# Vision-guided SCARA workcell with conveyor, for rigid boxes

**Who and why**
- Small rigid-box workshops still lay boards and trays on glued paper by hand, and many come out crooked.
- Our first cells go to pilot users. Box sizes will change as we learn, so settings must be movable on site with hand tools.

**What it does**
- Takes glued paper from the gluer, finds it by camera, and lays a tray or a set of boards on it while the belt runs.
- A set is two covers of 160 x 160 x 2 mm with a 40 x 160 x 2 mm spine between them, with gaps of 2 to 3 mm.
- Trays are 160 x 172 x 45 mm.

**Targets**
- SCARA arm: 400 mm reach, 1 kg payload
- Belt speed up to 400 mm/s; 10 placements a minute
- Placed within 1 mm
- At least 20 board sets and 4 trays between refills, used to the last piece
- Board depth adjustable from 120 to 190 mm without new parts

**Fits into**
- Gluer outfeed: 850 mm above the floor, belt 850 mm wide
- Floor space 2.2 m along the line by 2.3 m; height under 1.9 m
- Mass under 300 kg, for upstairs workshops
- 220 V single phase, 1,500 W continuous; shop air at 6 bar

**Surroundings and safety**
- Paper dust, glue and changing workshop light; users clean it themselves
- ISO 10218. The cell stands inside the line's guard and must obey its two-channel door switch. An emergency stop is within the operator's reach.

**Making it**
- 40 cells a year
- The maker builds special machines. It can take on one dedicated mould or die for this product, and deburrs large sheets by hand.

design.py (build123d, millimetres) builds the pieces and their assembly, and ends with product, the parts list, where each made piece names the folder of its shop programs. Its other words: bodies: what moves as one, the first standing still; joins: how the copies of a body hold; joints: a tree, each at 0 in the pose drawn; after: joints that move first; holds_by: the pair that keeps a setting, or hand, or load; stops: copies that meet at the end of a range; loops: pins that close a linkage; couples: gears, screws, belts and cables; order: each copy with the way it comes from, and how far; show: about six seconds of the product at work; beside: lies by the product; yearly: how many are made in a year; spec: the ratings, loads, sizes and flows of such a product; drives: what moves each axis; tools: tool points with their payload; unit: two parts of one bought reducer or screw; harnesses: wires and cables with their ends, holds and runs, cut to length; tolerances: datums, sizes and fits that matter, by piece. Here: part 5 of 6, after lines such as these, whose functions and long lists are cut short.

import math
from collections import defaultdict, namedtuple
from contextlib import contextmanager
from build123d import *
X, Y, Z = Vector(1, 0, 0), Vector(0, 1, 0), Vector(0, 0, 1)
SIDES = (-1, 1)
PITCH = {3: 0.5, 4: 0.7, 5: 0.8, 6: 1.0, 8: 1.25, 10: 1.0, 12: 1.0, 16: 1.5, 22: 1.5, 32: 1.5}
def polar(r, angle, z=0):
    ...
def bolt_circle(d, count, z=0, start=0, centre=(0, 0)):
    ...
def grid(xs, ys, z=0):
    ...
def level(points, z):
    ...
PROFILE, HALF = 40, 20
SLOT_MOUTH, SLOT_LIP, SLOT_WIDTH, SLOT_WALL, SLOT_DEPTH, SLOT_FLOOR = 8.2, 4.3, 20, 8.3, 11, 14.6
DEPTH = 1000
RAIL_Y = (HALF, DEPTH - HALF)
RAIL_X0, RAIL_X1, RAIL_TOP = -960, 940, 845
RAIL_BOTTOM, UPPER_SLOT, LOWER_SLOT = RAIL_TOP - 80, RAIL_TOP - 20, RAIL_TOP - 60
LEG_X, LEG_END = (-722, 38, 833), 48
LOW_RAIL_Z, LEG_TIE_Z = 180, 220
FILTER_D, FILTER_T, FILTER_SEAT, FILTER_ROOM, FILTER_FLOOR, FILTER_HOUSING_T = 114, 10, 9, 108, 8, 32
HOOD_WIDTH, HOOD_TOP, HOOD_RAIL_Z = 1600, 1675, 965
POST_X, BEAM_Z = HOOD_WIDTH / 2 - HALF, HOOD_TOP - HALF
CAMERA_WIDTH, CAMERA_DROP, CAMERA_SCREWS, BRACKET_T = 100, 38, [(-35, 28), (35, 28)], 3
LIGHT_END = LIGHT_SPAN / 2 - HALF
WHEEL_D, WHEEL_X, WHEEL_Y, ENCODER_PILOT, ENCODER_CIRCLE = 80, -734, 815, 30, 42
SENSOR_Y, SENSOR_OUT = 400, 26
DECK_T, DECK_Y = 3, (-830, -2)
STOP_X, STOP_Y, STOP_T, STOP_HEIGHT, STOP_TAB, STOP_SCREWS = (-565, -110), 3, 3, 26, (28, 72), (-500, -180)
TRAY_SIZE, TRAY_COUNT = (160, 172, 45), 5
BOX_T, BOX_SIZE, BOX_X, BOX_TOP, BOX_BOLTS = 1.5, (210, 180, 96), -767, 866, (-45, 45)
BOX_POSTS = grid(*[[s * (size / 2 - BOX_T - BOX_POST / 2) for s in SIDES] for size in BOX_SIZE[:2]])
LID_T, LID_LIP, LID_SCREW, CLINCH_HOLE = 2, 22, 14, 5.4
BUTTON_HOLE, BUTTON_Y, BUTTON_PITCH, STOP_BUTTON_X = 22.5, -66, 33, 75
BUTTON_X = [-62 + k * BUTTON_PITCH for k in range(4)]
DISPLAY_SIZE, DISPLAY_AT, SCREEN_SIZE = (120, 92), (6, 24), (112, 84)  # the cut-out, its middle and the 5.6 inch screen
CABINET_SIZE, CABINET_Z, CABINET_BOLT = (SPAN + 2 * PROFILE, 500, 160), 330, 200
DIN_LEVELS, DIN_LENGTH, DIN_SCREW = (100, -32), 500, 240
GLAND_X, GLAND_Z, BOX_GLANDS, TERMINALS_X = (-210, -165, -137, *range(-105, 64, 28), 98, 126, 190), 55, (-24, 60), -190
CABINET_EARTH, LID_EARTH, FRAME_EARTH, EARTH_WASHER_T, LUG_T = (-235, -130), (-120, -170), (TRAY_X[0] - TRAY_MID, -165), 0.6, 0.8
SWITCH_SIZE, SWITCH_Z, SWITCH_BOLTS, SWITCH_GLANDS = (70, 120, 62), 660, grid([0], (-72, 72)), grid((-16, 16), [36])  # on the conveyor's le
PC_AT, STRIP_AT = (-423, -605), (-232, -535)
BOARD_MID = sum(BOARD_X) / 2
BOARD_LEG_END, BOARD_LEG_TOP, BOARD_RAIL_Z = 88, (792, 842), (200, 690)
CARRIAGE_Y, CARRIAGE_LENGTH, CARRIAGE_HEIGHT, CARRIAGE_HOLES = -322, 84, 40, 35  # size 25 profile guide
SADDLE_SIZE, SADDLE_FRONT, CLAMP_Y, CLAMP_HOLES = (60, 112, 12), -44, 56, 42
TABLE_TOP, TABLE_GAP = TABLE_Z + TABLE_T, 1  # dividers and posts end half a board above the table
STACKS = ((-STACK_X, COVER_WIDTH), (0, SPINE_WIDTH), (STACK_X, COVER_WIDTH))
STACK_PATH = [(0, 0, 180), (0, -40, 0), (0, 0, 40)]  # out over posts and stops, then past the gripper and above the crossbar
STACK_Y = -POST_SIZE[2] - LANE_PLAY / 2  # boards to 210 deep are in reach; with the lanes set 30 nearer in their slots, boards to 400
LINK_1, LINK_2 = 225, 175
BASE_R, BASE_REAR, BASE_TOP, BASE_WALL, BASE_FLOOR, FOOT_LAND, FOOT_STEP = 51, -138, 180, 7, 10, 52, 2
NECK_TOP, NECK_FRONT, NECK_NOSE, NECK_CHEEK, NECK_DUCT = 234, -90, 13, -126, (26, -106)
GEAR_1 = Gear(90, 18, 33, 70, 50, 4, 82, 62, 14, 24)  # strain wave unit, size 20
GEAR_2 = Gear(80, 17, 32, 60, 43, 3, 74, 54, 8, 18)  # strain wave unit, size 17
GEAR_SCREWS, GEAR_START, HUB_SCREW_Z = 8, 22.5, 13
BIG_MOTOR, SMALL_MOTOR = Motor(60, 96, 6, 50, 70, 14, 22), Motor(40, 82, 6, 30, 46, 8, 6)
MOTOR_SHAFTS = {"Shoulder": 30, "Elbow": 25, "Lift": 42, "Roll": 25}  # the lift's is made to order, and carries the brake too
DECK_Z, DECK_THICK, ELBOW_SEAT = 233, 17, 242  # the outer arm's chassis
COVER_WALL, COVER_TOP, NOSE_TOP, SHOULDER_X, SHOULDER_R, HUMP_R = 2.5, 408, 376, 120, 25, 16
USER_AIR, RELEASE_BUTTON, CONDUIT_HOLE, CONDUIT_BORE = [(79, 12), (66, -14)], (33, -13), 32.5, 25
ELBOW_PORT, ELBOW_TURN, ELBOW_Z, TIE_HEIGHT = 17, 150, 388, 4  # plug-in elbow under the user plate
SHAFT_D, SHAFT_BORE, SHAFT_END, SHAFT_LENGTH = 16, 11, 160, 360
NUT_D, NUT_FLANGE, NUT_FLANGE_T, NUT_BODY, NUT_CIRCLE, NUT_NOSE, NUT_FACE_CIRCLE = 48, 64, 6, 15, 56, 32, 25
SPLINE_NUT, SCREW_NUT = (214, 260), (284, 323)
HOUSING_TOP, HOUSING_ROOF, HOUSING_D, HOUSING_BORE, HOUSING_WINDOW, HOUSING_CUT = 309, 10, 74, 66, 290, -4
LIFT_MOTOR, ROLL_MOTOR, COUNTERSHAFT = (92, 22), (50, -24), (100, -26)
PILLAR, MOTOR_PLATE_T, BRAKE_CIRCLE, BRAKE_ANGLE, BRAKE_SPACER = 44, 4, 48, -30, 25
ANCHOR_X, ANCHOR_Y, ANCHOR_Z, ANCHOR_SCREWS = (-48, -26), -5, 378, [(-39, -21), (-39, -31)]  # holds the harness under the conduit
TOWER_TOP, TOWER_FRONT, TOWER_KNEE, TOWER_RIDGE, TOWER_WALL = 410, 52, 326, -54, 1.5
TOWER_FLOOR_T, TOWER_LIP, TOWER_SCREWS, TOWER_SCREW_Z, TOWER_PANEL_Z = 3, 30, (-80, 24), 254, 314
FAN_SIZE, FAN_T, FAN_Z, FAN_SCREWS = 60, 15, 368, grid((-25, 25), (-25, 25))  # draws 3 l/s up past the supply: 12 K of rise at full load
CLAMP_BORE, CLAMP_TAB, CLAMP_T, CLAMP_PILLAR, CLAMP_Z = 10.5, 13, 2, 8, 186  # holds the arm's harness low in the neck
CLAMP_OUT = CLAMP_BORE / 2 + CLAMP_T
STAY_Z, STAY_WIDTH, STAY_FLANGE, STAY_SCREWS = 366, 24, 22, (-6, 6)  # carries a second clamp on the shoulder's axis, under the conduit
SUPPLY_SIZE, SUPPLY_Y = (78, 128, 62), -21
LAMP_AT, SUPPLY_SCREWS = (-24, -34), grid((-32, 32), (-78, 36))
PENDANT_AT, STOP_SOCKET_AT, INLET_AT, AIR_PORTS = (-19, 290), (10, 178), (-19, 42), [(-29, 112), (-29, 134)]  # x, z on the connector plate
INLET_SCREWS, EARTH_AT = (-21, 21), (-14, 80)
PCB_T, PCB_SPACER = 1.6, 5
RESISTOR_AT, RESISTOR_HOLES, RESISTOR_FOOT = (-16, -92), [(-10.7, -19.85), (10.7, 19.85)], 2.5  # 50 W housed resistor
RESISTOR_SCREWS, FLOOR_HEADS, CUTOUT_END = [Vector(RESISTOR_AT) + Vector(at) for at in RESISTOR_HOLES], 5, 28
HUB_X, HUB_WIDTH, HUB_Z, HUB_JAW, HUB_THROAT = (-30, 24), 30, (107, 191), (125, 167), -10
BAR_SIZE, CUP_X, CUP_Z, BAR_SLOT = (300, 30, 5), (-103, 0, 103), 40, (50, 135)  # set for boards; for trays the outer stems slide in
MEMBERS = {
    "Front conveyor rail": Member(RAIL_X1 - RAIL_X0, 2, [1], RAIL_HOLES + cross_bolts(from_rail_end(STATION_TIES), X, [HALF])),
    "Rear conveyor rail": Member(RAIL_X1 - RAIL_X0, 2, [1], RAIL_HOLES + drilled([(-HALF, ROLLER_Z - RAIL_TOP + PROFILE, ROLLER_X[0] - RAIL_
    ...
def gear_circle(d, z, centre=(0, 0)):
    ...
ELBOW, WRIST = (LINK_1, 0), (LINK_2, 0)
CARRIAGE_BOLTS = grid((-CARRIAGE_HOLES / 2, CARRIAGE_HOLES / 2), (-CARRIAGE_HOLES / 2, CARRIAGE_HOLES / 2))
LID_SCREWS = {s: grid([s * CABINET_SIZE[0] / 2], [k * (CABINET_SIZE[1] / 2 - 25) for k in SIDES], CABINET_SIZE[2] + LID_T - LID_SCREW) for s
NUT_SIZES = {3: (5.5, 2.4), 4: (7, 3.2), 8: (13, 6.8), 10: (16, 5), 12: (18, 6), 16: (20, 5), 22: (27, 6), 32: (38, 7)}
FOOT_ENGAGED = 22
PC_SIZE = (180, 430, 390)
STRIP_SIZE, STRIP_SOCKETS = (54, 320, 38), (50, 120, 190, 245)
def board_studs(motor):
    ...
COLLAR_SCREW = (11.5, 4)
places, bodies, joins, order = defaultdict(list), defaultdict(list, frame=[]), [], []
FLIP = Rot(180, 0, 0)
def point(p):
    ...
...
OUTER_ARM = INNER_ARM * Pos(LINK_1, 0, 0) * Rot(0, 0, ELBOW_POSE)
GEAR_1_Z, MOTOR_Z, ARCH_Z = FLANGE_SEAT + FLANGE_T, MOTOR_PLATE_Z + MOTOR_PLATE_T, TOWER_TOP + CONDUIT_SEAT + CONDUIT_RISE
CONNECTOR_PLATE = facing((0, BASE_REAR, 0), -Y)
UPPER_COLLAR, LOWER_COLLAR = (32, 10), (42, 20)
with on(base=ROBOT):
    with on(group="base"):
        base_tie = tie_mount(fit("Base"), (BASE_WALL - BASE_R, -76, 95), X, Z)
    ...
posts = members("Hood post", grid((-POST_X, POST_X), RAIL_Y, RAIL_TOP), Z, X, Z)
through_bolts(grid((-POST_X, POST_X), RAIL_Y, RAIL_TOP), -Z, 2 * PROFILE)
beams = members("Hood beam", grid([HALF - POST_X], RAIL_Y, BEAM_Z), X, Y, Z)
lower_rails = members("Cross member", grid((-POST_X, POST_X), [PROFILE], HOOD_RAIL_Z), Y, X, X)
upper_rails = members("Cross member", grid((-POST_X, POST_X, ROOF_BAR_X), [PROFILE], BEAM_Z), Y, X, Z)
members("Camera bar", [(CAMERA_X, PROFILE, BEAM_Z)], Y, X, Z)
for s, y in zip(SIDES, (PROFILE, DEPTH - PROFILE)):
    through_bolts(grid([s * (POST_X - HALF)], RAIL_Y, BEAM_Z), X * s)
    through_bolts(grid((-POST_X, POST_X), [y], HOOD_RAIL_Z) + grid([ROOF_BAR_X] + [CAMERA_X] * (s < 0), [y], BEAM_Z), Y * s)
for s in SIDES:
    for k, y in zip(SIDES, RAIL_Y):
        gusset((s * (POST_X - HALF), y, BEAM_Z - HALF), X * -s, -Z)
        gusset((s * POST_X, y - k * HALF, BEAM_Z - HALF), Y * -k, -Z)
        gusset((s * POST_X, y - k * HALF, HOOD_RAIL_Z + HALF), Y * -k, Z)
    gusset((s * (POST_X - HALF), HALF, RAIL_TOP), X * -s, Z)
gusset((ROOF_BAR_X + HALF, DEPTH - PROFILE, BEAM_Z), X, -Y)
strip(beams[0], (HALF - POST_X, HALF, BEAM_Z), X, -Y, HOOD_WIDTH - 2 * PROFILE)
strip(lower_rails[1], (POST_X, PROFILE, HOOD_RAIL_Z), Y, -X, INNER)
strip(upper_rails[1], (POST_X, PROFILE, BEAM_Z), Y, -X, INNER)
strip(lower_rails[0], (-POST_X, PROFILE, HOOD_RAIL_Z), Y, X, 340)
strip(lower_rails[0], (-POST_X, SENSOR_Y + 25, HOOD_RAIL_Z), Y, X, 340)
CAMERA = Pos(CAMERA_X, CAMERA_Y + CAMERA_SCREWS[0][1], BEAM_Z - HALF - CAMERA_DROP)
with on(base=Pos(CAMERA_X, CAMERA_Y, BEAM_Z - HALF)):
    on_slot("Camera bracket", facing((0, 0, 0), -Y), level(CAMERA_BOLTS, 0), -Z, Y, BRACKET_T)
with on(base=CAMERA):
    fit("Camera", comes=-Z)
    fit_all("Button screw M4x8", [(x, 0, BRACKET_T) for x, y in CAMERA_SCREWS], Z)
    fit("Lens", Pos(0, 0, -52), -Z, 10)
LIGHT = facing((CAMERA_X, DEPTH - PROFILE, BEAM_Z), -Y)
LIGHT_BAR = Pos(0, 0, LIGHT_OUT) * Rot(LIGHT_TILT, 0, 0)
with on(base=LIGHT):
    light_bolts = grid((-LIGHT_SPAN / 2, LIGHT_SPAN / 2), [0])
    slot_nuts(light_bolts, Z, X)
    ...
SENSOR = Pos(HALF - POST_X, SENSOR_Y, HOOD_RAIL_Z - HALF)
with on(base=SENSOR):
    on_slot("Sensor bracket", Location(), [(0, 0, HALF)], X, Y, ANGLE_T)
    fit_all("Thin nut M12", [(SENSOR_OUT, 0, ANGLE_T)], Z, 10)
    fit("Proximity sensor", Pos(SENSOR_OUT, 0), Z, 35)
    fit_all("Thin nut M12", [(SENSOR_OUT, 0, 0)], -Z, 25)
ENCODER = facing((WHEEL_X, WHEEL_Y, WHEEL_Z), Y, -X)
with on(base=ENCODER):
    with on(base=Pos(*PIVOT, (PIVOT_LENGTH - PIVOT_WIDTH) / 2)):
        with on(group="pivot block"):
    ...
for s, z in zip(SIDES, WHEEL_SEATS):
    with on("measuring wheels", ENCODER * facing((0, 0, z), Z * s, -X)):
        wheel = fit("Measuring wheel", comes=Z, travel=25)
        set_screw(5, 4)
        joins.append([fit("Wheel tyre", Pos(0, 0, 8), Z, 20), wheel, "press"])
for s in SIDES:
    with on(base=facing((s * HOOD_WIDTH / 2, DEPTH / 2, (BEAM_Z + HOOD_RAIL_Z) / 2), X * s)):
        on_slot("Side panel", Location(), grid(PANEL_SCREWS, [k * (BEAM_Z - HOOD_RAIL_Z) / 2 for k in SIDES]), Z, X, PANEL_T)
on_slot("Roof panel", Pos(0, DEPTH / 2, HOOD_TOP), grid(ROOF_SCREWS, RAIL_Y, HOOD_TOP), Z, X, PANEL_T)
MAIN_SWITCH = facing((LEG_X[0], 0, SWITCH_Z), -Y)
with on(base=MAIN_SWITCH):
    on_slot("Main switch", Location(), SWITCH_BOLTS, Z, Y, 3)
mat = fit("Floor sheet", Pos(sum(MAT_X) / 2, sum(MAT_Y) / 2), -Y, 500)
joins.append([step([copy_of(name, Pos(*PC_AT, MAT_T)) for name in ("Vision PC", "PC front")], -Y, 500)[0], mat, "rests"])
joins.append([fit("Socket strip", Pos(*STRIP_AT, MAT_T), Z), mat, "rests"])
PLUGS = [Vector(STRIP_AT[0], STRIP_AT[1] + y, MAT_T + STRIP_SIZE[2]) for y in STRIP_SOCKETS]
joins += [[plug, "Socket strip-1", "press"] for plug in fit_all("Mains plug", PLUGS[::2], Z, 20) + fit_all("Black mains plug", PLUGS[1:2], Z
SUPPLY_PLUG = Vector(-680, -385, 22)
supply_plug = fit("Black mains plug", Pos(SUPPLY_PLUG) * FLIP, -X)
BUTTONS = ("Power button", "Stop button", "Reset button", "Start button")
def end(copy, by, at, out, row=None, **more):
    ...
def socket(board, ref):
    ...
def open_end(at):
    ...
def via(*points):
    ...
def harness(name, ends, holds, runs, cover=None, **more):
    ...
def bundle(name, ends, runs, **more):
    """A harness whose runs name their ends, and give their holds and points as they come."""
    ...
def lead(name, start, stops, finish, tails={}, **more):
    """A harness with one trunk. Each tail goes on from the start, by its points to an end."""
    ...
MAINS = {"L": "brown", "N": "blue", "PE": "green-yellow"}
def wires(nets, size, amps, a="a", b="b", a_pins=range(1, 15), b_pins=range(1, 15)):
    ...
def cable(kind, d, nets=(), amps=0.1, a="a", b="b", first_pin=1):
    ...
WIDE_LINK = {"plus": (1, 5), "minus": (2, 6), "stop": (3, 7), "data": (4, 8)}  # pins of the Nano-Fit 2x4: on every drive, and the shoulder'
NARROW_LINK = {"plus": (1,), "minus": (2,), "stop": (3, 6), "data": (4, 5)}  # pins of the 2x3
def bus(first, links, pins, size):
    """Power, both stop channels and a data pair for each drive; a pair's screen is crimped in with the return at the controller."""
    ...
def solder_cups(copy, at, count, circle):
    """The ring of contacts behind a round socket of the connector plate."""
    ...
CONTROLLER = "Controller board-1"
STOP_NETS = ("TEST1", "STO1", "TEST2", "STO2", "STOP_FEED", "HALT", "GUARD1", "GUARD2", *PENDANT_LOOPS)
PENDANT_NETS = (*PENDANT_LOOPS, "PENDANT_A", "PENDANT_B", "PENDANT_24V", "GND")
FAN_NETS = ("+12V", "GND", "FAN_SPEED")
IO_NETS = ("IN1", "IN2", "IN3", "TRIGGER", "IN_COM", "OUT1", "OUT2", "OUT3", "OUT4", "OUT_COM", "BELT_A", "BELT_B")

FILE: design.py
with on(base=ROBOT * OUTER_ARM):
    harness(
        "Brake",
        {"board": socket("Drive board-3", "J4"), "coil": end("Brake-1", "lead", Vector(LIFT_MOTOR) + polar(18, 115, 259), polar(1, 115), Z, pitch=1.2),
         "button": end("Brake release button-1", "solder", Vector(RELEASE_BUTTON) + Vector(0, -5, COVER_TOP - 13), -Y, X, pitch=3)},
        {"tie": hold((55, -28, MOTOR_Z + SMALL_MOTOR.length + TIE_HEIGHT + 2), X, tie=motor_tie)},
        [["board", *via((76, -14, 390)), "tie", *via((42, -27, 390)), "button"], ["board", *via((73, -3, 389), (68, 12, 378), (68, 30, 345), (68, 47, 312), (70, 51, 285), (76, 50, 265)), "coil"]],
        wires=wires(("BRAKE_48V", "BRAKE"), "AWG26 flex", 0.1, "board", "coil") + wires(("BRAKE", "GND"), "AWG26 flex", 0.1, "board", "button", (4, 5)),
        cover="braid",
        after="Shaft-1",
    )
    arm_fan = hold((0, 0, ANCHOR_Z), Z, tie="Harness anchor-1")
    arm_runs = [
        ["fan", *via((-8, 12, 360), (-19, 28, 352)), "d2"],
        ["fan", *via((6, 10, 362), (16, 24, 372), (22, 24, 392), (28, 14, 397)), "d4"],
        ["fan", *via((4, -14, 360), (16, -34, 372), (34, -38, 388), (70, -38, 388), (100, -28, 392), (108, -16, 394)), "d3"],
        ["fan", *via((8, 14, 352), (28, 32, 348), (44, 33, 372)), "vacuum out"],
    ]
    vacuum_out = end("Air elbow-1", "fitting", Vector(USER_AIR[0]) + polar(ELBOW_PORT, ELBOW_TURN, ELBOW_Z), polar(1, ELBOW_TURN))
    top, stem_top = SHAFT_END + SHAFT_LENGTH, HUB_Z[0] + 46
    harness(
        "Vacuum tubes",
        {"feed": end("Air bulkhead-1", "fitting", (*USER_AIR[0], COVER_TOP + LID_T + 13), Z), "union": hold((255, -12, 537), Vector(10, -1, -1), by="splice", body="outer arm"),
         "y": hold((392, 15, 496), Vector(3, 2, -3), by="splice", body="outer arm"),
         "t": hold((212, -34, 206), X, by="splice", body="shaft"), **{f"cup {k}": end(f"Cup stem-{k}", "fitting", (LINK_2 + x, 0, stem_top), Z) for k, x in enumerate(CUP_X, 1)}},
        {},
        [["feed", *via((80, 10, 500), (100, 5, 538), (147, 0, 545)), "union"], ["union", *via((330, -12, 526)), "y"],
         ["y", *via((335, -12, 545), (275, -10, 568), (205, 0, 564), (*WRIST, top), (*WRIST, SHAFT_END)), "cup 2"],
         ["y", *via((445, 58, 440), (466, 92, 378), (436, 80, 315), (355, 20, 260), (268, -28, 218)), "t"],
         ["t", *via((160, -34, 208), (110, -22, 207), (80, -6, 187)), "cup 1"], ["t", *via((250, -22, 204), (274, -5, 185)), "cup 3"]],
        cables=[tube for a, b in (("feed", "union"), ("union", "y"), ("y", "cup 2"), ("y", "t"), ("t", "cup 1"), ("t", "cup 3")) for tube in cable("blue PU hose 6x4", 6, a=a, b=b)],
    )

with on(base=ROBOT):
    lead("Shoulder bus", socket(CONTROLLER, "J2") | {"keyed": "numbered sleeve"}, via((-5, -69, 98), (-14, -62, 55), (-20, -50, 42)), socket("Drive board-1", "J1"), **bus(1, ["ab"], WIDE_LINK, "AWG20 PTFE flex"), cover="braid", after="@controller")
    supply_rear, supply_top = SUPPLY_Y - SUPPLY_SIZE[1] / 2, NECK_TOP + TOWER_FLOOR_T + PCB_SPACER + SUPPLY_SIZE[2]
    arch = [(INNER_ARM * Pos(LINK_1 / 2 - polar(LINK_1 / 2, a).X, 0, ARCH_Z + polar(LINK_1 / 2, a).Y)).position for a in range(0, 181, 15)]
    links, fed_in = bus(2, [(f"c{k}", f"d{k}") for k in (2, 3, 4)], NARROW_LINK, "AWG22 PTFE flex"), {"after": conduit}
    duct_y = NECK_DUCT[1] - CLAMP_PILLAR - CLAMP_OUT
    harness(  # fitted in the open outer arm; cover, user plate and conduit go over its tail, which is then fed down the open tower, plugged and clamped from the rear
        "Arm",
        {**{f"c{k}": socket(CONTROLLER, f"J{k + 1}") | {"keyed": "numbered sleeve"} | fed_in for k in (2, 3, 4)}, **{f"d{k}": socket(f"Drive board-{k}", "J1") for k in (2, 3, 4)},
         "vacuum in": end("Air bulkhead-3", "fitting", (AIR_PORTS[0][0], BASE_REAR + 14, AIR_PORTS[0][1]), Y), "vacuum out": vacuum_out},
        {"gather": hold((-9, -106, 146), Vector(0.5, -0.7, 1)), "clamp": hold((0, duct_y, CLAMP_Z), Z, by=neck_clamp, after=neck_clamp),
         "stay": hold((0, 0, STAY_Z), Z, by=stay_clamp, after=stay_clamp), "fan": arm_fan},
        [*[[f"c{k}", *via((-8, -74, 96 + 12 * k)), "gather"] for k in (2, 3, 4)], ["vacuum in", *via((-27, -107, 116), (-18, -100, 131)), "gather"],
         ["gather", "clamp", *via((0, duct_y, 250), (0, -119, 298), (0, -108, 318), (0, -85, 324), (0, -40, 320), (0, -12, 328)), "stay", *via((0, 0, TOWER_TOP), *arch), "fan"],
         *arm_runs],  # it lies still up to the stay; from there it goes round with the conduit, held on both joints' axes, and is only twisted
        wires=links["wires"],
        cables=links["cables"] + cable("blue PU hose 6x4", 6, a="vacuum in", b="vacuum out"),
        cover="braid",
        after="@tower cover",
    )
    harness(
        "Arm inlet",
        {"inlet": end("Mains inlet-1", "spade 4.8", (INLET_AT[0], BASE_REAR + 20, INLET_AT[1]), Y, X, pitch=8), "earth": end(arm_stud, "ring M4", (CONNECTOR_PLATE * Pos(arm_lug)).position, Z, Y),
         "supply": end("Arm supply-1", "ferrule", (-24, supply_rear, supply_top - 30), -Y, X, pitch=7)},
        {"tie": hold((TIE_HEIGHT + 3 + BASE_WALL - BASE_R, -76, 95), Z, tie=base_tie)},
        [["inlet", *via((-24, -84, 50)), "tie", *via((-36, -84, 145), (-24, -112, 160), (-19, -120, 190), (-20, -118, 250)), "supply"], ["earth", *via((-16, -125, 100), (-26, -98, 74)), "tie"]],
        wires=wires("LN", "0.75 mm2", 3.9, "inlet", "supply") + wires(["PE"], "0.75 mm2", 0, "inlet", "earth", [3]) + wires(["PE"], "0.75 mm2", 0, "supply", "earth", [3]),
        cover="braid",
        after="@tower floor",
    )
    lead("Arm rail", end("Arm supply-1", "ferrule", (24, supply_rear, supply_top - 30), -Y, X, pitch=7), via((20, -120, 252), (20, -128, 200), (12, -126, 150), (-4, -100, 90), (-8, -76, 52)), socket(CONTROLLER, "J1"),
         wires=wires(("48V_IN", "GND"), "AWG14 silicone", 16.7), cover="braid", after="@tower floor")
    harness(
        "Braking",
        {"board": socket(CONTROLLER, "J12"), "resistor": end("Braking resistor-1", "solder", (RESISTOR_AT[0], RESISTOR_AT[1] + 24.5, BASE_FLOOR + 8), Y, X, pitch=4),
         "cut-out": end("Thermal cut-out-1", "lead", RESISTOR_SCREWS[0] + Vector(1, CUTOUT_END, BASE_FLOOR + 7), Y, Z, pitch=3)},
        {"fork": hold((-22, -42, 36), -Z)},
        [["board", *via((0, -84, 80), (-16, -50, 60)), "fork"], ["fork", "resistor"], ["fork", *via((-29, -56, 18)), "cut-out"]],
        wires=wires(["DUMP_FEED"], "AWG22 PTFE", 3, "board", "cut-out") + wires(["DUMP_SAFE"], "AWG22 PTFE", 3, "cut-out", "resistor", [2]) + wires(["DUMP"], "AWG22 PTFE", 3, "board", "resistor", [2], [2]),
        after="@controller",
    )
    bundle(  # along the tower's left side, clear of the moving harness
        "Lamp and fan",
        {"lamp": end("Status lamp-1", "lead", (*LAMP_AT, TOWER_TOP - 20), -Z, X, pitch=3), "fan": end("Tower fan-1", "lead", (-FAN_SIZE / 2, TOWER_FRONT - 12, FAN_Z - 18), -X, Z, pitch=1.5),
         "lamp plug": socket(CONTROLLER, "J10"), "fan plug": socket(CONTROLLER, "J11")},
        [["fan", *via((-41, 25, 340)), *tower_ties, *via((-38, -104, 310), (-14, -111, 245), (-13, -110, 175)), tower_fork := hold((-10, -95, 163), Y), "lamp plug"],
         ["lamp", *via((-30, -42, 355)), tower_ties[1]], [tower_fork, *via((2, -78, 153)), "fan plug"]],
        wires=wires(("+12V", "LAMP"), "AWG26", 0.02, "lamp plug", "lamp") + wires(FAN_NETS, "AWG26", 0.15, "fan plug", "fan"),
        cover="braid",
        after="@tower cover",
    )
    lead("Pendant", socket(CONTROLLER, "J9"), via((8, -96, 164), (10, -118, 164), (9, -133, 185), (4, -133, 225), (-12, -128, 258), (-20, -102, 278)),
         solder_cups("Pendant socket-1", (PENDANT_AT[0], BASE_REAR + 18, PENDANT_AT[1]), len(PENDANT_NETS), 12), wires=wires(PENDANT_NETS, "AWG26 PTFE", 0.3), cover="braid", after="@tower floor")
    lead("Stop socket", socket(CONTROLLER, "J8"), via((8, -104, 158)), solder_cups("Stop socket-1", (STOP_SOCKET_AT[0], BASE_REAR + 12, STOP_SOCKET_AT[1]), len(STOP_NETS), 8),
         wires=wires(STOP_NETS, "AWG26 PTFE", 0.05), after="@controller")
    arm_air = end("Air bulkhead-3", "fitting", (AIR_PORTS[0][0], BASE_REAR - LID_T - 13, AIR_PORTS[0][1]), -Y)
    arm_stop = end("Stop socket-1", "M12 17", (STOP_SOCKET_AT[0], BASE_REAR - LID_T - 12, STOP_SOCKET_AT[1]), -Y, X, exit=way(-Z))
    arm_mains = end("Mains inlet-1", "C13", (INLET_AT[0], BASE_REAR - LID_T - 26, INLET_AT[1]), -Y, X, exit=way(-Z))


def down_gland(number):
    x, top = GLAND_X[number - 1], CABINET_SIZE[1] / 2
    with on(base=CABINET):
        return [point((x, top + 80, GLAND_Z)), hold((x, top + 12, GLAND_Z), Y, by=glands[number - 1])]


def under_gland(number, unit, plug=None):
    with on(base=CABINET):
        at = (GLAND_X[number - 1], DIN_LEVELS[0] + DIN_UNITS[unit][2] / 2, GLAND_Z)
        return end(f"{unit}-1", plug, at, Y, Z, fitted_in_place=True) if plug else end(f"{unit}-1", "ferrule", at, Y, Z, pitch=3)


def into_cabinet(name, start, stops, number, unit, cables, plug=None, **more):
    """A cable that comes down through a gland to the upper terminals of the unit below it."""
    lead(name, start, [*stops, *down_gland(number)], under_gland(number, unit, plug), cables=cables, **more)


with on(base=CABINET):
    top, lane = CABINET_SIZE[1] / 2, DIN_LEVELS[1]
    under = {name: end(f"{name}-1", "ferrule", (x, DIN_LEVELS[0] - height / 2, 45), -Y, X, pitch=7) for name, (x, width, height, depth) in DIN_UNITS.items()}
    cabinet_ends = {**under, "outputs": end("Cell supply-1", "ferrule", (DIN_UNITS["Cell supply"][0], DIN_LEVELS[0] - 45, 80), -Y, X, pitch=7), "jacket": hold((GLAND_X[0], top - 40, GLAND_Z), -Y, by="strip"),
                    "terminals": end("Terminal block-1", "ferrule", (TERMINALS_X, lane + 28, 30), Y, X, pitch=6), "feed": end("Terminal block-1", "ferrule", (TERMINALS_X, lane - 28, 30), -Y, X, pitch=6),
                    "earth": end(cabinet_stud, "ring M4", cabinet_lug, X, Z), "frame": end(frame_stud, "ring M4", (*FRAME_EARTH, BOX_T + EARTH_WASHER_T), X, Z),
                    "lid": end("Earth stud-4", "ring M4", (*LID_EARTH, CABINET_SIZE[2] + BOX_T - cabinet_lug.Z), -X, -Z)}
    cabinet_holds = {"gland": hold((GLAND_X[0], top + 12, GLAND_Z), Y, by=glands[0]), **dict(zip(("t1", "t2", "t3"), stuck_ties("DIN rail-2", grid((-108, 36, 132), [lane], DIN_SEATS[1] + 1), Z, X, 8)))}
    cabinet_runs = [["jacket", *via((-262, 165, 50), (-266, 0, 40), (-240, -95, 30)), "feed"], ["feed", *via((-192, -115, 18)), "earth"],
                    ["feed", *via((-188, -125, 28), (-215, -163, 14)), "frame"], ["feed", *via((-180, -150, 40), (-200, -200, 90), (-185, -175, 145)), "lid"],
                    ["terminals", *via((-170, 24, 22), (-140, -15, 16)), "t1", "t2", "t3", *via((175, -20, 30)), "Inverter"], ["Cell supply", *via((-200, 18, 56), (-145, -12, 50)), "t1"],
                    ["outputs", *via((-195, 12, 80), (-140, -15, 60)), "t1"], ["Blower contactor", *via((-150, 5, 40)), "t1"], ["Strobe controller", *via((-136, 0, 32)), "t1"],
                    ["PLC", *via((-35, -5, 40)), "t1"], ["Safety relay", *via((100, -5, 40)), "t2"]]
    cabinet_wires = (
        wires("LN", "1.5 mm2", 3, "jacket", "feed", b_pins=(5, 6)) + wires(["PE"], "1.5 mm2", 0, "jacket", "feed", [3]) + wires(["PE"], "1.5 mm2", 0, "feed", "earth", [2])
        + wires(["PE"], "1.5 mm2", 0, "feed", "frame", [3]) + wires(["PE"], "1.5 mm2", 0, "feed", "lid", [4])
        + wires(MAINS, "1.5 mm2", 0.8, "terminals", "Cell supply", (3, 4, 5)) + wires(MAINS, "1.5 mm2", 2, "terminals", "Inverter", (6, 7, 8))
        + wires(("+24V", "0V"), "0.75 mm2", 1.5, "Cell supply", "PLC", (4, 5)) + wires(("+24V", "0V"), "0.75 mm2", 0.2, "Cell supply", "Safety relay", (6, 7))
        + wires(("RUN", "0V"), "0.5 mm2", 0.02, "PLC", "Inverter", (3, 4), (4, 5)) + wires(("BELT_STO1", "BELT_STO2"), "0.5 mm2", 0.02, "Safety relay", "Inverter", (3, 4), (6, 7))
        + wires(["STOPPED"], "0.5 mm2", 0.01, "Safety relay", "PLC", [5], [5])
        + wires(("+24V", "0V"), "0.75 mm2", 2.3, "outputs", "Blower contactor") + wires(("+24V", "0V"), "0.75 mm2", 0.6, "outputs", "Strobe controller", (3, 4))
        + wires(["SUCTION_ON"], "0.5 mm2", 0.1, "PLC", "Safety relay", [6], [6]) + wires(["COIL"], "0.5 mm2", 0.1, "Safety relay", "Blower contactor", [7], [3])
        + wires(["TRIGGER"], "0.5 mm2", 0.01, "PLC", "Strobe controller", [7], [3])
    )


def mains_plug(copy, at):
    return end(copy, "mould", at + Vector(-36, 0, 10), -X, Y)


def pc_socket(by, x, z):
    return end("Vision PC-1", by, (PC_AT[0] + x, PC_AT[1] + PC_SIZE[1], z), Y, X)


harness("Cabinet", {"plug": mains_plug("Mains plug-2", PLUGS[2]), **cabinet_ends}, cabinet_holds,
        [["plug", *via((-305, -300, 30), (-240, -150, 8), (-160, 0, 6), (-130, 160, 60), (-135, 165, 560), (-148, 90, 690)), "gland", "jacket"], *cabinet_runs],
        wires=cabinet_wires, cables=cable("3x1.5 white mains cable", 8, MAINS, 3, "plug", "jacket") + cable("2x0.14 screened twisted pair", 2.6, ("D+", "D-"), 0.02, "PLC", "Inverter", 8))
lead("PC mains", mains_plug("Mains plug-1", PLUGS[0]), via((-305, -450, 60), (-315, -300, 130), (-320, -150, 240), (-360, -75, 320)), pc_socket("C13", 20, 340), cables=cable("3x0.75 white mains cable", 6.5, MAINS, 1.2))
lead("Arm mains", mains_plug("Black mains plug-1", PLUGS[1]), via((-312, -370, 20), (-290, -190, 8), (-170, -200, 6), (-100, -260, 6), (-45, -200, 20), (-35, -160, 200), (-24, -200, 450), (0, -245, 780)), arm_mains,
     cables=cable("3x1 black mains cable", 7.5, MAINS, 3.9))
cord_ties = slot_ties(conveyor_legs[0], [(LEG_X[0] - HALF, HALF, z) for z in (440, 170)], -X, Z, 14)
with on(base=MAIN_SWITCH):
    switch_ends = {name: end("Main switch-1", "lead", (at.X, -SWITCH_SIZE[1] / 2 - 20, at.Y), -Y, X) for name, at in zip(("line", "load"), SWITCH_GLANDS)}
bundle(  # the whole cell is fed through the main switch; the cores go on to its terminals behind the glands
    "Supply cord",
    {**switch_ends, "strip": end("Socket strip-1", "lead", (STRIP_AT[0], STRIP_AT[1] + STRIP_SIZE[1], 18), Y, X), "plug": end(supply_plug, "mould", SUPPLY_PLUG - Vector(36, 0, 10), -X, Y)},
    [["line", *via((-750, -15, 510)), *cord_ties, *via((-775, 25, 75), (-830, -20, 8), (-850, -140, 5), (-905, -240, 5), (-915, -345, 5), (-885, -420, 5), (-820, -445, 5), (-785, -400, 5)), "plug"],
     ["load", *via((-722, -32, 535), (-752, -6, 495)), cord_ties[0]], [cord_ties[1], *via((-760, -5, 85), (-755, -70, 12), (-690, -130, 6), (-560, -135, 6), (-290, -135, 6)), "strip"]],
    cables=cable("3x1.5 black mains cable", 8, MAINS, 7, "plug", "line") + cable("3x1.5 black mains cable", 8, MAINS, 7, "load", "strip"),
)
lead("Arm Ethernet", socket(CONTROLLER, "J6"), via((60, -262, 960), (55, -262, 840), (10, -200, 640), (-10, -170, 300), (10, -150, 90), (-5, -215, 8), (-70, -290, 5), (-150, -280, 40), (-200, -200, 230), (-330, -95, 230)),
     pc_socket("RJ45", 40, 220), cables=cable("black Cat6", 6))
into_cabinet("PLC Ethernet", pc_socket("RJ45", 0, 250), via((-423, -110, 275), (-425, -85, 470), (-425, -60, 660), (-425, -15, 705)), 10, "PLC", cable("grey Cat6", 6), "RJ45")
roof_ties = stuck_ties("Roof panel-1", [(-60, 610, HOOD_TOP), (-190, 790, HOOD_TOP)], -Z, polar(1, 126), 9)
beam_ties = slot_ties(beams[1], grid((-450, -650), [RAIL_Y[1]], BEAM_Z - HALF), -Z, X, 11)
post_ties = slot_ties(posts[1], [(-POST_X, DEPTH, z) for z in (1540, 1220, 900)], Y, Z, 11)
under_rail = slot_ties(front_rail, grid((-620, -480), [HALF], RAIL_BOTTOM), -Z, X, 9, travel=70)
low_ties = [hold((LEG_X[0] + 26, y, LEG_TIE_Z), Y, tie="Cross member-5") for y in (850, 500, 150)]
camera_side = CAMERA.position - X * CAMERA_WIDTH / 2
bundle(  # down post and leg and across under the conveyor, outside the belt's loop
    "Camera and light",
    {"camera": end("Camera-1", "RJ45", camera_side - Z * 14, -X, Y), "trigger": end("Camera-1", "M8 4", camera_side - Z * 32, -X, Y), "light": end("Light bar-1", "lead", (LIGHT * LIGHT_BAR * Pos(-LIGHT_END, -11.5, 5.5)).position, -X, Z),
     "pc": pc_socket("RJ45", -40, 190), "plc": under_gland(9, "PLC"), "strobe": under_gland(3, "Strobe controller")},
    [["camera", *via((-25, 545, 1625)), *roof_ties, *via((-305, 915, 1626)), *beam_ties, *via((-738, 1012, 1616)), *post_ties, *via((-752, DEPTH + 9, UPPER_SLOT)),
      *[hold((LEG_X[0], DEPTH + 6, z), Z, tie=conveyor_legs[1]) for z in (700, 420)], *via((-682, DEPTH, 290)), *low_ties, *via((-685, 20, 210), (-680, -110, 198), (-600, -150, 190), (-510, -100, 190)), "pc"],
     ["trigger", *via((-36, 545, 1612)), roof_ties[0]], ["light", *via((-312, 945, 1624)), beam_ties[0]],
     [low_ties[2], *via((-690, 45, 262)), *[hold((LEG_X[0] + 25, HALF, z), Z, tie=conveyor_legs[0]) for z in (380, 560)], *via((-692, HALF, 680), (-675, HALF, 738)), under_rail[0], *via((-520, 6, 745)), *down_gland(9), "plc"],
     [under_rail[0], *via((-520, -2, 750), (-300, 10, 735)), *down_gland(3), "strobe"]],
    cables=cable("grey Cat6", 6, a="camera", b="pc") + cable("2x0.25 screened grey cable", 5, ("TRIGGER", "0V"), 0.01, "trigger", "plc") + cable("2x0.5 grey cable", 5, ("LED+", "LED-"), 0.6, "light", "strobe"),
)
blower_plugs = [end(f"Suction blower-{k}", "Mini-Fit 2", (place * Pos(-58, 0, FILTER_HOUSING_T + 20)).position, X, Y) for k, place in enumerate(FILTERS, 1)]
blower_ties = slot_ties("Rear conveyor rail-1", grid((-170, -310), [DEPTH], LOWER_SLOT), Y, X, 5)
blowers = {"blower 1": [*via((5, DEPTH + 8, 675), (-80, DEPTH + 7, 705)), *blower_ties, blower_plugs[0]], "blower 2": [*via((60, DEPTH + 12, 680), (112, DEPTH + 18, 735)), blower_plugs[1]]}
into_cabinet("Blowers", hold((LEG_X[1], DEPTH + 6, 620), -Z, by="splice"),
             [*[hold((LEG_X[1], DEPTH + 4, z), Z, tie=conveyor_legs[3]) for z in (570, 380)], *via((LEG_X[1] + 36, DEPTH - 10, 270)), *[hold((LEG_X[1] + 24, y, LEG_TIE_Z), Y, tie="Cross member-6") for y in (850, 500, 170)],
              *via((LEG_X[1] + 16, 70, 270)), hold((LEG_X[1], PROFILE + 4, 370), Z, tie=conveyor_legs[2]), *via((0, 55, 560), (-60, 45, 690), (-150, 45, 715))], 2, "Blower contactor",
             cable("2x0.75 cable", 6, ("BLOWER_24V", "0V"), 2.3) + [tail for blower in blowers for tail in cable("2x0.5 cable", 5, ("BLOWER_24V", "0V"), 1.15, "a", blower)], tails=blowers)
into_cabinet("Arm I/O", socket(CONTROLLER, "J7"), via((70, -245, 900), (66, -248, 830), (23, -160, 640), (-20, -80, 520), (-40, -25, 640), (-110, -15, 740), (-215, 5, 735)), 4, "PLC",
             cable("12x0.25 black cable", 8, IO_NETS, 0.02))
with on(base=AIR_UNIT):
    valve, vacuum, air_in = end("Air unit-1", "lead", (0, -88, 25), -Y, X), end("Air unit-1", "fitting", (-16, -55, 25), -X), end("Air unit-1", "fitting", (20, 38, 25), X)
into_cabinet("Valve", valve, via((80, 60, 440), (0, 90, 470), (-40, 90, 630), (-120, 55, 705), (-240, 45, 710)), 5, "PLC", cable("4x0.25 grey cable", 5, ("+24V", "0V", "VALVE", "VACUUM"), 0.2))
lead("Vacuum feed", vacuum, via((70, -60, 525), (10, -170, 560), (-11, -225, 680), (-12, -252, 850), (2, -248, 945)), arm_air, cables=cable("blue PU hose 6x4", 6))
lead("Air supply", air_in, via((83, 110, 590), (80, 170, 300), (90, 225, 30), (238, 137, 5), (379, 89, 5), (565, 105, 5), (710, 70, 5)), open_end((838, 80, 5)), cables=cable("grey PU hose 8x5", 8))
panel_ties = stuck_ties("Side panel-1", grid([-HOOD_WIDTH / 2], (740, 500, 280, 150), HOOD_RAIL_Z + 32), X, Y, 8)
bundle(
    "Belt sensors",
    {"encoder": end("Belt encoder-1", "lead", ENCODER.position + Vector(0, 22, 25), Z, X), "sensor": end("Proximity sensor-1", "lead", SENSOR.position + Vector(SENSOR_OUT, 0, 68), Z, X),
     "counter": under_gland(7, "PLC"), "input": under_gland(6, "PLC")},
    [["encoder", *via((-740, 822, 990)), *panel_ties, *via((-752, 92, 985), (-690, 54, 920), (-628, 48, 865)), *notch_tie, *via((-600, 47, 742), (-555, 30, 738)), under_rail[1], *down_gland(7), "counter"],
     ["sensor", *via((-752, 370, 1046)), panel_ties[2]], [under_rail[1], *down_gland(6), "input"]],
    cables=cable("4x0.25 screened grey cable", 5, ("+24V", "0V", "BELT_A", "BELT_B"), a="encoder", b="counter") + cable("3x0.25 screened grey cable", 5, ("+24V", "0V", "PAPER"), a="sensor", b="input"),
)
into_cabinet("Arm stop", arm_stop, via((44, -240, 940), (36, -262, 830), (-5, -200, 620), (-35, -130, 480), (-48, -60, 620), (-110, -5, 725), (-410, -5, 720)), 11, "Safety relay", cable("14x0.14 black cable", 6.1, STOP_NETS, 0.05))
with on(base=GEARMOTOR):
    gearmotor = end("Gearmotor-1", "lead", (35, -200, 70), -Y, X)
into_cabinet("Conveyor motor", gearmotor, [*via((-900, 1060, 490)), hold((LEG_X[0] - 25, RAIL_Y[1], 370), Z, tie=conveyor_legs[1]), *[hold((LEG_X[0], y, LEG_TIE_Z + 25), Y, tie="Cross member-5") for y in (800, 460, 180)],
                                           hold((LEG_X[0], PROFILE + 5, 400), Z, tie=conveyor_legs[0]), *via((-700, 55, 620), (-620, 35, 700))], 13, "Inverter", cable("4x1 screened grey cable", 8, ("U", "V", "W", "PE"), 1.2))
with on(base=BUTTON_BOX):
    z = BOX_SIZE[2] + LID_T
    box_glands = [hold((x, 0, -12), Z, by=copy) for x, copy in zip(BOX_GLANDS, glands[-2:])]
    jackets = [hold((x, 0, 20), Z, by="strip") for x in BOX_GLANDS]
    stop_tails = {"stop": [*via((66, -12, 56)), end("Emergency stop button-1", "ferrule", (STOP_BUTTON_X, BUTTON_Y + 10, z - 36), Y, X, pitch=4)],
                  "reset": [*via((48, 0, 52), (16, -18, 68)), end("Reset button-1", "ferrule", (BUTTON_X[2], BUTTON_Y + 10, z - 36), Y, X, pitch=8)]}
    panel_tails = {name: [*via(((x + BOX_GLANDS[0]) / 2, -24, 42), (x, BUTTON_Y + 10, 32)), end(f"{name}-1", "ferrule", (x, BUTTON_Y, z - 42), -Z, X, pitch=8)] for name, x in zip(BUTTONS, BUTTON_X)}
    panel_tails["Display"] = [*via((-12, 25, 42)), end("Display-1", "pluggable 3.81 4", (0, DISPLAY_AT[1] + 23, z - 28), -Z, X)]
RELAY_NETS, PANEL_NETS = ("LINK1", "S12", "LINK2", "S22", "S33", "S34"), ("+24V", "0V", "D+", "D-", "POWER", "STOP", "RESET", "START", "COMMON")
into_cabinet("Emergency stop", jackets[1], [box_glands[1], *via((-690, -80, 712), (-672, -55, 680), (-668, -15, 680), (-630, 0, 692), (-535, 10, 720))], 12, "Safety relay", cable("6x0.34 grey cable", 6, RELAY_NETS, 0.05), tails=stop_tails,
             wires=wires(RELAY_NETS[:4], "0.34 mm2", 0.05, "a", "stop") + wires(RELAY_NETS[4:], "0.34 mm2", 0.05, "a", "reset", (5, 6)))
into_cabinet("Button box", jackets[0], [box_glands[0], *via((-790, -80, 640), (-835, -85, 440), (-805, -80, 385), (-750, -70, 440), (-676, -55, 545), (-666, -18, 620), (-610, -12, 660), (-440, -10, 700))], 8, "PLC", cable("9x0.25 grey cable", 8, PANEL_NETS, 0.15), tails=panel_tails,
             wires=wires(PANEL_NETS[:4], "0.25 mm2", 0.15, "a", "Display") + [wire for k, name in enumerate(BUTTONS, 5) for wire in wires((PANEL_NETS[k - 1], "COMMON"), "0.25 mm2", 0.01, "a", name, (k, 9))])


# ======== lids go on after the wiring; then the work is laid in
with on(base=BUTTON_BOX * Pos(0, 0, BOX_SIZE[2] + LID_T)):
    with on(group="button panel"):
        panel = fit("Button box lid", Pos(0, 0, -LID_T))
        for name, x in zip((*BUTTONS, "Emergency stop button"), (*BUTTON_X, STOP_BUTTON_X)):
            step([copy_of(part, Pos(x, BUTTON_Y)) for part in (name, f"{name} cap")], Z, 45)
            fit_all("Lock nut M22", [(x, BUTTON_Y, -LID_T)], -Z, 45)
        display, screen = step([copy_of(part, Pos(DISPLAY_AT)) for part in ("Display", "Display screen")], Z, 30)
        joins += [[display, panel, "snap"], [screen, display, "glue"]]  # the screen comes bonded into its frame
    step(["@button panel"], Z)
    fit_all("Button screw M4x10", BOX_POSTS, Z)

with on(base=CABINET):
    with on(group="cabinet lid"):
        lid = fit("Cabinet lid", Pos(0, 0, CABINET_SIZE[2] + LID_T) * FLIP)
        for s in SIDES:
            joins += [[nut, lid, "press"] for nut in fit_all("Clinch nut", [p - X * s * (BOX_T + LID_T) for p in LID_SCREWS[s]], X * -s, 5)]
        earth_stud((*LID_EARTH, CABINET_SIZE[2]), -Z, LID_T)
    step(["@cabinet lid"], Z, 30)
    for s in SIDES:
        fit_all("Button screw M4x8", LID_SCREWS[s], X * s)
for s in SIDES:
    strip(posts[s + 1], (s * POST_X, HALF, BOX_TOP + 4), Z, -Y, HOOD_TOP - BOX_TOP - 4)
for k in range(TRAY_COUNT):
    joins.append([fit("Tray", Pos(TRAY_LINE, STOP_Y - (k + 0.5) * (TRAY_SIZE[1] + 0.2), RAIL_TOP + DECK_T), Z), "Wide deck-1", "rests"])
for x, width in STACKS:
    joins.append([fit("Cover board stack" if x else "Spine board stack", Pos(BOARD_MID + x, STACK_Y, TABLE_TOP), path=STACK_PATH), "Board table-1", "rests"])

# ======== pieces
PROFILE_LOOK, STAINLESS, ARM_WHITE, PALE = "aluminium", "stainless steel", "#d5d7dc paint", "#c3c9c9 paint"


def made(name, material, finish):
    return {name: {"folder": name.lower().replace(" ", "_"), "material": material, "finish": finish}}


def bought(what, finish, grams, threads=(), material=None, **more):
    return {"bought": what, "finish": finish, "grams": grams, **({"threads": list(threads)} if threads else {}), **({"material": material} if material else {}), **more}


def threads(points, along, m, length, male=False):
    return [{"male": male, "d": m, "pitch": PITCH.get(m, 0.794), "from": Vector(p), "to": Vector(p) + along * length} for p in points]


def stud(m, z0, z1):
    return threads([(0, 0, z0)], Z, m, z1 - z0, True)


def nut_thread(m, z0, z1):
    return threads([(0, 0, z0)], Z, m, z1 - z0)


def hub_thread(z, outside, inside):
    return threads([(outside / 2, 0, z)], -X, 4, (outside - inside) / 2)


SCREW_KINDS = {"Cap screw": "ISO4762", "Cover screw": "ISO4762", "Button screw": "ISO7380", "Countersunk screw": "ISO10642", "Set screw": "ISO4026"}
MADE = {
    ("aluminium 6063-T6", PROFILE_LOOK): [*MEMBERS, "Suction pipe"],
    ("PVC", "black plastic"): [name for name in places if name.startswith("Slot strip")],
    ("aluminium 6061-T6", "aluminium"): ["Bearing block", "Robot plate", "Saddle", "Motor flange", "Joint cap", "Nut housing", "Screw nut pulley", "Spline nut pulley", "Bearing cartridge", "Motor pedestal", "Gripper hub", "Gripper bar", "Filter housing"],
    ("aluminium 6061-T6", "black anodised aluminium"): ["Pivot block"],
    ("aluminium 5052-H32", PALE): ["Side panel", "Roof panel"],
    ("aluminium 5052-H32", "aluminium"): ["Camera bracket", "Harness anchor"],
    ("stainless steel 304", STAINLESS): ["Narrow deck", "Wide deck", "Tray guide", "Tray stop", "Board table", "Upright", "Mirrored upright", "Hanger", "Hanger shoe", "Divider", "Stop post", "Post fin", "Front stop",
                                         "Sensor bracket", "Light bracket", "Button box lid", "Connector plate"],
    ("galvanised steel DX51D", "zinc steel"): ["Bed", "Suction box", "Bed rib", "Nip guard", "Tower floor", "Board carrier", "Harness stay"],
    ("mild steel S235", "zinc steel"): ["Roller tube", "Tension plate", "Lift motor plate", "Roll motor plate"],
    ("mild steel S235", "blackened steel"): ["Encoder arm"],
    ("steel C45", "zinc steel"): ["Drive shaft", "Idler shaft"],
    ("steel C45", "blackened steel"): ["Roller hub", "Countershaft", "Bearing spacer"],
    ("steel DC01", "#434e61 paint"): ["Button box"],
    ("mild steel S235", "#434e61 paint"): ["Box corner post"],
    ("steel DC01", "#4a6088 paint"): ["Floor sheet"],
    ("steel DC01", PALE): ["Cabinet", "Cabinet lid"],
    ("steel DC01", ARM_WHITE): ["User plate", "Tower cover", "Tower side", "Mirrored tower side", "Tower hatch"],
    ("PC", "clear"): ["Window pane"],
    ("aluminium A356", ARM_WHITE): ["Base", "Inner arm", "Outer arm"],
    ("ABS V0", "#d5d7dc plastic"): ["Outer cover"],
    ("FR4", "green plastic"): ["Controller board", "Drive board"],
}
pieces = {k: v for (material, finish), names in MADE.items() for name in names for k, v in made(name, material, finish).items()}
# Cap screws and set screws hold what the drives turn or shake, and are locked; liquid lock would crack the ABS cover.
SCREW_LOCKS = {"Cap screw": " with thread lock", "Set screw": " with thread lock", "Cover screw": " with nylon patch"}
pieces |= {name: {"bought": f"{SCREW_KINDS[kind]} {size}" + SCREW_LOCKS.get(kind, "")} for name in places for kind, _, size in [name.rpartition(" ")] if kind in SCREW_KINDS}
GEARMOTOR_NAME = "three-phase motor 230 V 180 W with worm gearbox 040, 15:1, hollow shaft 18, torque arm 100, cable gland"
ENCODER_NAME = "incremental encoder 50 mm, 2000 pulses, 24 V, through shaft 10"
GUIDE_NAME = "profile rail guide HGH25CA, size 25, rail 280 with one carriage"
SPLINE_NAME = "ball screw spline BNS1616, hollow shaft 16 x 360, lead 16, both nuts with support bearings"
PC_NAME = "tower PC 230 V 250 W with three Ethernet ports, one with power over Ethernet"
SWIVEL_NAME = "swivel conduit fitting M32x1.5 for corrugated conduit 25"
EMERGENCY_NAME = "emergency stop button 22 mm, metal collar, head 38, two NC contacts"
DISPLAY_NAME = "snap-in panel display 5.6 inch, 24 V 3 W, RS-485"
BRAKE_NAME = "spring-applied brake 0.32 N m, 48 V 5 W, with hub"
pieces |= {
    "Tapping screw": {"bought": "TAPPING 2.9x9.5"},
    "Earth stud": {"bought": "ISO7380 M4x12"},
    "Earth lock washer": bought("serrated lock washer DIN 6798 A 4.3", "zinc steel", 0.2, material="steel"),
    "Clinch nut": bought("knurled self-clinching nut M4, hardened stainless, for a 5.4 hole", "stainless steel", 0.7, nut_thread(4, -1.4, 2), "steel"),
    "Circlip": bought("circlip DIN 472, 19 x 1", "blackened steel", 0.8, material="spring steel"),
    "Nut M3": {"bought": "ISO4032 M3"},
    "Nut M4": {"bought": "ISO4032 M4"},
    "Nut M8": {"bought": "ISO4032 M8"},
    "Thin nut M10": {"bought": "ISO4035 M10x1"},
    "Thin nut M12": {"bought": "ISO4035 M12x1"},
    "O-ring": {"bought": "ORING 38x1.5"},
    "Roller bearing inner ring": {"bought": "BEARING 6004"},
    "Roller bearing outer ring": {"bought": "BEARING 6004"},
    "Countershaft bearing inner ring": {"bought": "BEARING 698"},
    "Countershaft bearing outer ring": {"bought": "BEARING 698"},
    **{f"Lock nut M{m}": bought(f"panel lock nut M{m}x1.5", "black plastic", 4, nut_thread(m, 0, NUT_SIZES[m][1]), "PA6-GF30") for m in (16, 22, 32)},
    **{f"Hammer nut M{m}": bought(f"hammer nut slot 8, M{m}", "zinc steel", 4, nut_thread(m, -0.5, -SLOT_WALL), "steel") for m in (4, 6)},
    "Gusset": bought("die-cast corner bracket 40 x 40 x 28", "aluminium", 30, material="aluminium"),
    "Levelling foot": bought("levelling foot 78, steel stud M8 x 38", "#2a2826 plastic", 90, stud(8, 32, LEG_END + FOOT_ENGAGED), "steel"),
    "Tall levelling foot": bought("levelling foot 78, steel stud M8 x 78", "#2a2826 plastic", 105, stud(8, 32, BOARD_LEG_END + FOOT_ENGAGED), "steel"),
    "End cap": bought("profile end cap 40 x 40", "black plastic", 5, material="PA6"),
    "Conveyor belt": bought("PVC conveyor belt 850 x 2, 3713 long, with nine rows of 5 mm holes at 25, the rows 40 apart and the first 40 from the edge", "#3f6b4c plastic", 7070, material="fabric"),
    "Key": bought("parallel key DIN 6885 A 6 x 6 x 40", "steel", 11, material="steel"),
    "Gearmotor": bought(GEARMOTOR_NAME, "grey paint", 6500),
    "Gearmotor shaft": bought(GEARMOTOR_NAME, "steel", 300),
    "Torque arm bush": bought("rubber-metal bush 20 x 6 x 18", "black rubber", 16),
    "Shaft end washer": bought("large washer DIN 440 R 6.6 x 22 x 2", "zinc steel", 5, material="steel"),
    "Guide pin": {"bought": "ISO2338 8x24"},
    "Housing dowel": {"bought": "ISO2338 3x10"},
    "Suction blower": bought("radial blower 120 x 32, 24 V 27 W, 1250 Pa, 96 m3/h, with outlet guard and plug", "black plastic", 290),
    "Filter pad": bought("washable filter foam disc 114 x 10, 30 ppi", "black rubber", 3, material="foam"),
    "Pipe grommet": bought("grommet for a 40 pipe in a 46 hole in 1.5 sheet", "black rubber", 5, material="rubber EPDM"),
    "Box seal": bought("neutral silicone sealant, bead 6", "grey plastic", 45, material="silicone"),
    "Pivot screw": bought("shoulder screw ISO 7379, 10 x 40, M8, with thread lock", "blackened steel", 38, stud(8, 0, -13), "steel"),
    "Pivot bush": bought("flanged plain bearing 10 x 12 x 10", "dark grey plastic", 1, material="acetal (POM)"),
    "Blind grommet": bought("blind grommet for a 20 hole in 1.5 sheet", "black rubber", 2, material="rubber"),
    "Tension knob": bought("star knob 50 with steel stud M8 x 70", "black plastic", 56, stud(8, 0, -70), "steel"),
    "Camera": bought("GigE camera, 5 megapixels, 2/3 inch, C-mount, 24 V trigger input, power over Ethernet 4 W", "white paint", 330, threads([(x, 0, 0) for x, y in CAMERA_SCREWS], -Z, 4, 8) + nut_thread(25.4, -52, -46), "aluminium"),
    "Lens": bought("C-mount lens 6 mm", "black paint", 140, stud(25.4, 0, 4), "aluminium"),
    "Light bar": bought("LED bar light 650 with a 30 degree linear lens, 24 V 14 W, for strobing at four times that", "aluminium", 600, [t for s in SIDES for t in threads([X * s * LIGHT_END], X * -s, 6, 12)], "aluminium"),
    "Belt encoder": bought(ENCODER_NAME, "black paint", 200, threads(bolt_circle(ENCODER_CIRCLE, 3, 0, 90), Z, 3, 7), "aluminium"),
    "Belt encoder shaft": bought(ENCODER_NAME, "steel", 80),
    "Measuring wheel": bought("measuring wheel centre 68, bore 10", "aluminium", 80, hub_thread(4, 22, 10), "aluminium"),
    "Wheel tyre": bought("measuring wheel tyre, 250 round", "black rubber", 22, material="rubber"),
    "Proximity sensor": bought("optical proximity sensor M12, PNP, 24 V", "chrome", 35, stud(12, -22, 50), "brass"),
    "Emergency stop button": bought(EMERGENCY_NAME, "chrome", 60, stud(22, 0, -16)),
    "Emergency stop button cap": bought(EMERGENCY_NAME, "#c8281e plastic", 12),
    "Display": bought(DISPLAY_NAME, "black plastic", 270, material="ABS"),
    "Display screen": bought(DISPLAY_NAME, "#b4bac4 plastic", 30),
    "Small cable gland": bought("cable gland M16x1.5 for 3 to 7 mm", "black plastic", 8, stud(16, 0, -8), "PA6"),
    "Cable gland": bought("cable gland M16x1.5 for 5 to 10 mm", "black plastic", 8, stud(16, 0, -8), "PA6"),
    "DIN rail": bought("slotted DIN rail TS35 x 7.5, 500 long", "zinc steel", 160, material="steel"),
    "Main switch": bought("enclosed main switch and circuit breaker, two poles, C10 230 V, rotary handle for a padlock, earth terminal, two glands", "light grey plastic", 520),
    "Blower contactor": bought("contactor, two poles, 6 A at 24 V DC, coil 24 V with diode, DIN rail clip", "white plastic", 130),
    "Strobe controller": bought("LED strobe controller 24 V, pulses to 2.5 A, trigger input, DIN rail clip", "black plastic", 120),
    "Cell supply": bought("power supply 230 V to 24 V 120 W, DIN rail clip", "grey plastic", 600),
    "PLC": bought("PLC 24 V, 16 inputs and 12 outputs on double terminals, counter, RS-485, Ethernet, DIN rail clip", "dark grey plastic", 600),
    "Safety relay": bought("configurable safety relay 24 V, two-channel inputs for stop, enabling switch and guard, two link terminals, monitored reset, "
                           "six instant and two delayed force-guided contacts, one signal contact, DIN rail clip", "yellow plastic", 370),
    "Inverter": bought("inverter 230 V 0.4 kW with safe torque off, DIN rail clip", "dark grey plastic", 900),
    "Terminal block": bought("terminal block set 2.5 mm2 with earth terminals, DIN rail clip", "grey plastic", 110),
    "Vision PC": bought(PC_NAME, "#161618 paint", 8700),
    "PC front": bought(PC_NAME, "#85817f plastic", 300),
    "Socket strip": bought("socket strip 230 V 16 A with switch and fuse", "white plastic", 400),
    "Mains plug": bought("moulded mains plug 230 V 10 A", "white plastic", 45),
    "Black mains plug": bought("moulded mains plug 230 V 16 A", "black plastic", 45),
    "Air unit": bought("filter regulator 6 bar with 24 V solenoid valve, vacuum ejector and vacuum switch", "black plastic", 650),
    "Tray": bought("paperboard tray 160 x 172 x 45", "white paint", 60, material="card", prop=True),
    "Cover board stack": bought("24 greyboards 160 x 160 x 2", "#b9b5ab paint", 830, material="card", prop=True),
    "Spine board stack": bought("24 greyboards 40 x 160 x 2", "#55524e paint", 210, material="card", prop=True),
    "Guide rail": bought(GUIDE_NAME, "steel", 900),
    "Carriage": bought(GUIDE_NAME, "#a5402f plastic", 510, threads(level(CARRIAGE_BOLTS, CARRIAGE_HEIGHT), -Z, 6, 9), "steel"),
    "Rail clamp": bought("hand clamping element for profile rail 25", "steel", 220, threads(grid((-CLAMP_HOLES / 2, CLAMP_HOLES / 2), [0], CARRIAGE_HEIGHT), -Z, 6, 9) + threads([(-28, 0, 12.5)], X, 6, 17), "steel"),
    "Thumb screw": bought("knurled thumb screw M6 x 24 with dog point", "steel", 20, stud(6, 4, 24), "steel"),
    "Rail buffer": bought("rubber buffer 30 x 10 with stud M6", "black rubber", 14, stud(6, 0, -8)),
    "Shoulder buffer": bought("polyurethane buffer 30 x 10, 90 Shore A, with stud M6", "black rubber", 15, stud(6, 0, -8)),
    "Stop buffer": bought("rubber buffer 14 x 10 on a steel core with stud M6", "black rubber", 7, stud(6, 0, -8)),
    "Board spacer": bought("hexagon spacer M3 x 5, male-female", "brass", 1, stud(3, 0, -3.5) + nut_thread(3, PCB_SPACER, 0.4), "brass"),
    "Brake pillar": bought("hexagon spacer M3 x 25, male-female", "zinc steel", 5, stud(3, 0, -3.5) + nut_thread(3, BRAKE_SPACER, BRAKE_SPACER - 10), "steel"),
    "Motor pillar": bought("hexagon spacer M4 x 44, male-female", "zinc steel", 12, stud(4, 0, -6.5) + nut_thread(4, PILLAR, PILLAR - 10), "steel"),
    "Shaft": bought(SPLINE_NAME, "steel", 285),
    "Nut bearing": bought(SPLINE_NAME, "steel", 170),
    "Spline nut": bought(SPLINE_NAME, "steel", 200, threads(bolt_circle(NUT_FACE_CIRCLE, 4, DECK_Z - SPLINE_NUT[1]), Z, 3, 8)),
    "Screw nut": bought(SPLINE_NAME, "steel", 200, threads(bolt_circle(NUT_FACE_CIRCLE, 4, SCREW_NUT[0] - HOUSING_TOP), Z, 3, 8)),
    "Upper stop collar": bought("slit clamp collar 16 x 32 x 10", "steel", 42, threads([(COLLAR_SCREW[0], -0.75, UPPER_COLLAR[1] / 2)], -Y, 4, 9), "steel"),
    "Lower stop collar": bought("slit clamp collar 16 x 42 x 20, blue anodised", "#27439b paint", 60, threads([(COLLAR_SCREW[0], -0.75, LOWER_COLLAR[1] / 2)], -Y, 4, 14), "aluminium"),
    "Brake": bought(BRAKE_NAME, "blackened steel", 95),
    "Brake hub": bought(BRAKE_NAME, "steel", 20, hub_thread(2.6, 18, 8)),
    "Arm supply": bought("enclosed power supply 100-240 V to 48 V 800 W, 1200 W for 3 s, 94 % efficient, with its own fan and thermal shut-down", "aluminium", 850, threads(SUPPLY_SCREWS, Z, 3, 7), "aluminium"),
    "Tower fan": bought("axial fan 60 x 15, 12 V 1.7 W, 29 m3/h, 45 Pa, with speed signal", "black plastic", 40),
    "Harness clamp": bought("steel P-clip 10 with rubber cushion, DIN 3016", "zinc steel", 6, material="steel"),
    "Clamp pillar": bought("hexagon spacer M4 x 8, male-female", "zinc steel", 3, stud(4, 0, -6.5) + nut_thread(4, CLAMP_PILLAR, 0.4), "steel"),
    "Thermal cut-out": bought("thermal cut-out 130 C, 60 V DC 10 A, insulated, with screw lug", "white plastic", 4),
    "Braking resistor": bought("aluminium-housed resistor 6.8 ohm 50 W", "aluminium", 32, material="aluminium"),
    "Mains inlet": bought("mains inlet C14 with filter and fuse, 250 V 6 A", "zinc steel", 110, threads(grid([0], INLET_SCREWS), Z, 3, 8), "steel"),
    "Conduit fitting": bought(SWIVEL_NAME, "black plastic", 15, stud(32, 0, -12), "PA6"),
    "Conduit swivel": bought(SWIVEL_NAME, "black plastic", 20, material="PA6"),
    "Conduit": bought("corrugated conduit 25, cut to 437", "black plastic", 45, material="PA6"),
    "Slot tie mount": bought("snap-in cable tie mount for slot 8", "black plastic", 1, material="PA6"),
    "Status lamp": bought("LED signal lamp 16 mm, amber, 12 V 0.2 W", "#ffc56b plastic", 12, stud(16, 0, -12)),
    "Brake release button": bought("push button 12 mm, 60 V DC 0.5 A", "black plastic", 8, stud(12, 0, -10)),
    "Warning sign": bought("self-adhesive warning sign 30, crushing of hands", "#f2c21a plastic", 0.2, material="PVC"),
    "Air bulkhead": bought("push-in bulkhead union for 6 mm tube, M12x1", "chrome", 14, stud(12, 0, -10), "brass"),
    "Air elbow": bought("plug-in elbow for 6 mm tube", "black plastic", 4, material="PA6"),
    "Tie mount": bought("self-adhesive cable tie mount 13 x 13", "white plastic", 1, material="PA6"),
    "Stop socket": bought("panel socket M12, 17 poles", "chrome", 14, stud(12, 0, -10), "brass"),
    "Pendant socket": bought("pendant socket M22, 10 poles", "chrome", 40, stud(22, 0, -10) + stud(22, 3, 14), "brass"),
    "Bypass plug": bought("pendant bypass plug M22, which closes both stop channels", "black plastic", 30, nut_thread(22, 3, 15), "PA6"),
    "Cup stem": bought("sprung vacuum cup stem M10x1, stroke 10, with tube fitting", "blackened steel", 30, stud(10, -14, 22), "steel"),
    "Suction cup": bought("bellows suction cup 20, NBR", "black rubber", 2, material="rubber NBR"),
}
for name, (colour, shade) in zip(BUTTONS, (("dark green", "#3a5548"), ("red", "#8f3038"), ("yellow", "#cfcf5a"), ("green", "#3f7a60"))):
    what = f"push button 22 mm, metal bezel, {colour}, 24 V" + ", two NO contacts" * (name == "Reset button")
    pieces[name] = bought(what, "chrome", 45, stud(22, 0, -16))
    pieces[f"{name} cap"] = bought(what, f"{shade} plastic", 3)
for axis, motor, watts, torque, grams in (("Shoulder", BIG_MOTOR, 200, 0.64, 1000), ("Elbow", SMALL_MOTOR, 100, 0.32, 500), ("Lift", SMALL_MOTOR, 100, 0.32, 510), ("Roll", SMALL_MOTOR, 100, 0.32, 500)):
    seal = " with oil seal" * (axis == "Shoulder")  # it stands shaft up under the reducer's grease
    what = f"servo motor {watts} W 48 V, {torque} N m, frame {motor.frame}, shaft {motor.shaft} x {MOTOR_SHAFTS[axis]}{seal}, battery-less multi-turn absolute encoder, made to order with two M3 in its flank ({axis.lower()})"
    pieces[f"{axis} motor"] = bought(what, "black paint", 0.75 * grams, threads(board_studs(motor), -Y, 3, 5), "aluminium")
    pieces[f"{axis} rotor"] = bought(what, "steel", 0.25 * grams)
pieces["Gripper hub"]["threads"] = nut_thread(10, HUB_Z[0], HUB_JAW[0])
RATIOS = {"Shoulder": 80, "Elbow": 50}
for axis, gear, size, grams in (("Shoulder", GEAR_1, 20, 810), ("Elbow", GEAR_2, 17, 560)):
    what = f"strain wave reducer size {size}, ratio {RATIOS[axis]}, hat type with crossed roller bearing"
    pieces[f"{axis} flexspline"] = bought(what, "blackened steel", 0.45 * grams)
    pieces[f"{axis} ring gear"] = bought(what, "steel", 0.4 * grams, threads(gear_circle(gear.inner_circle, gear.length), -Z, gear.screw, 10))
    pieces[f"{axis} wave generator"] = bought(what, "steel", 0.15 * grams, hub_thread(HUB_SCREW_Z, gear.hub, gear.shaft))
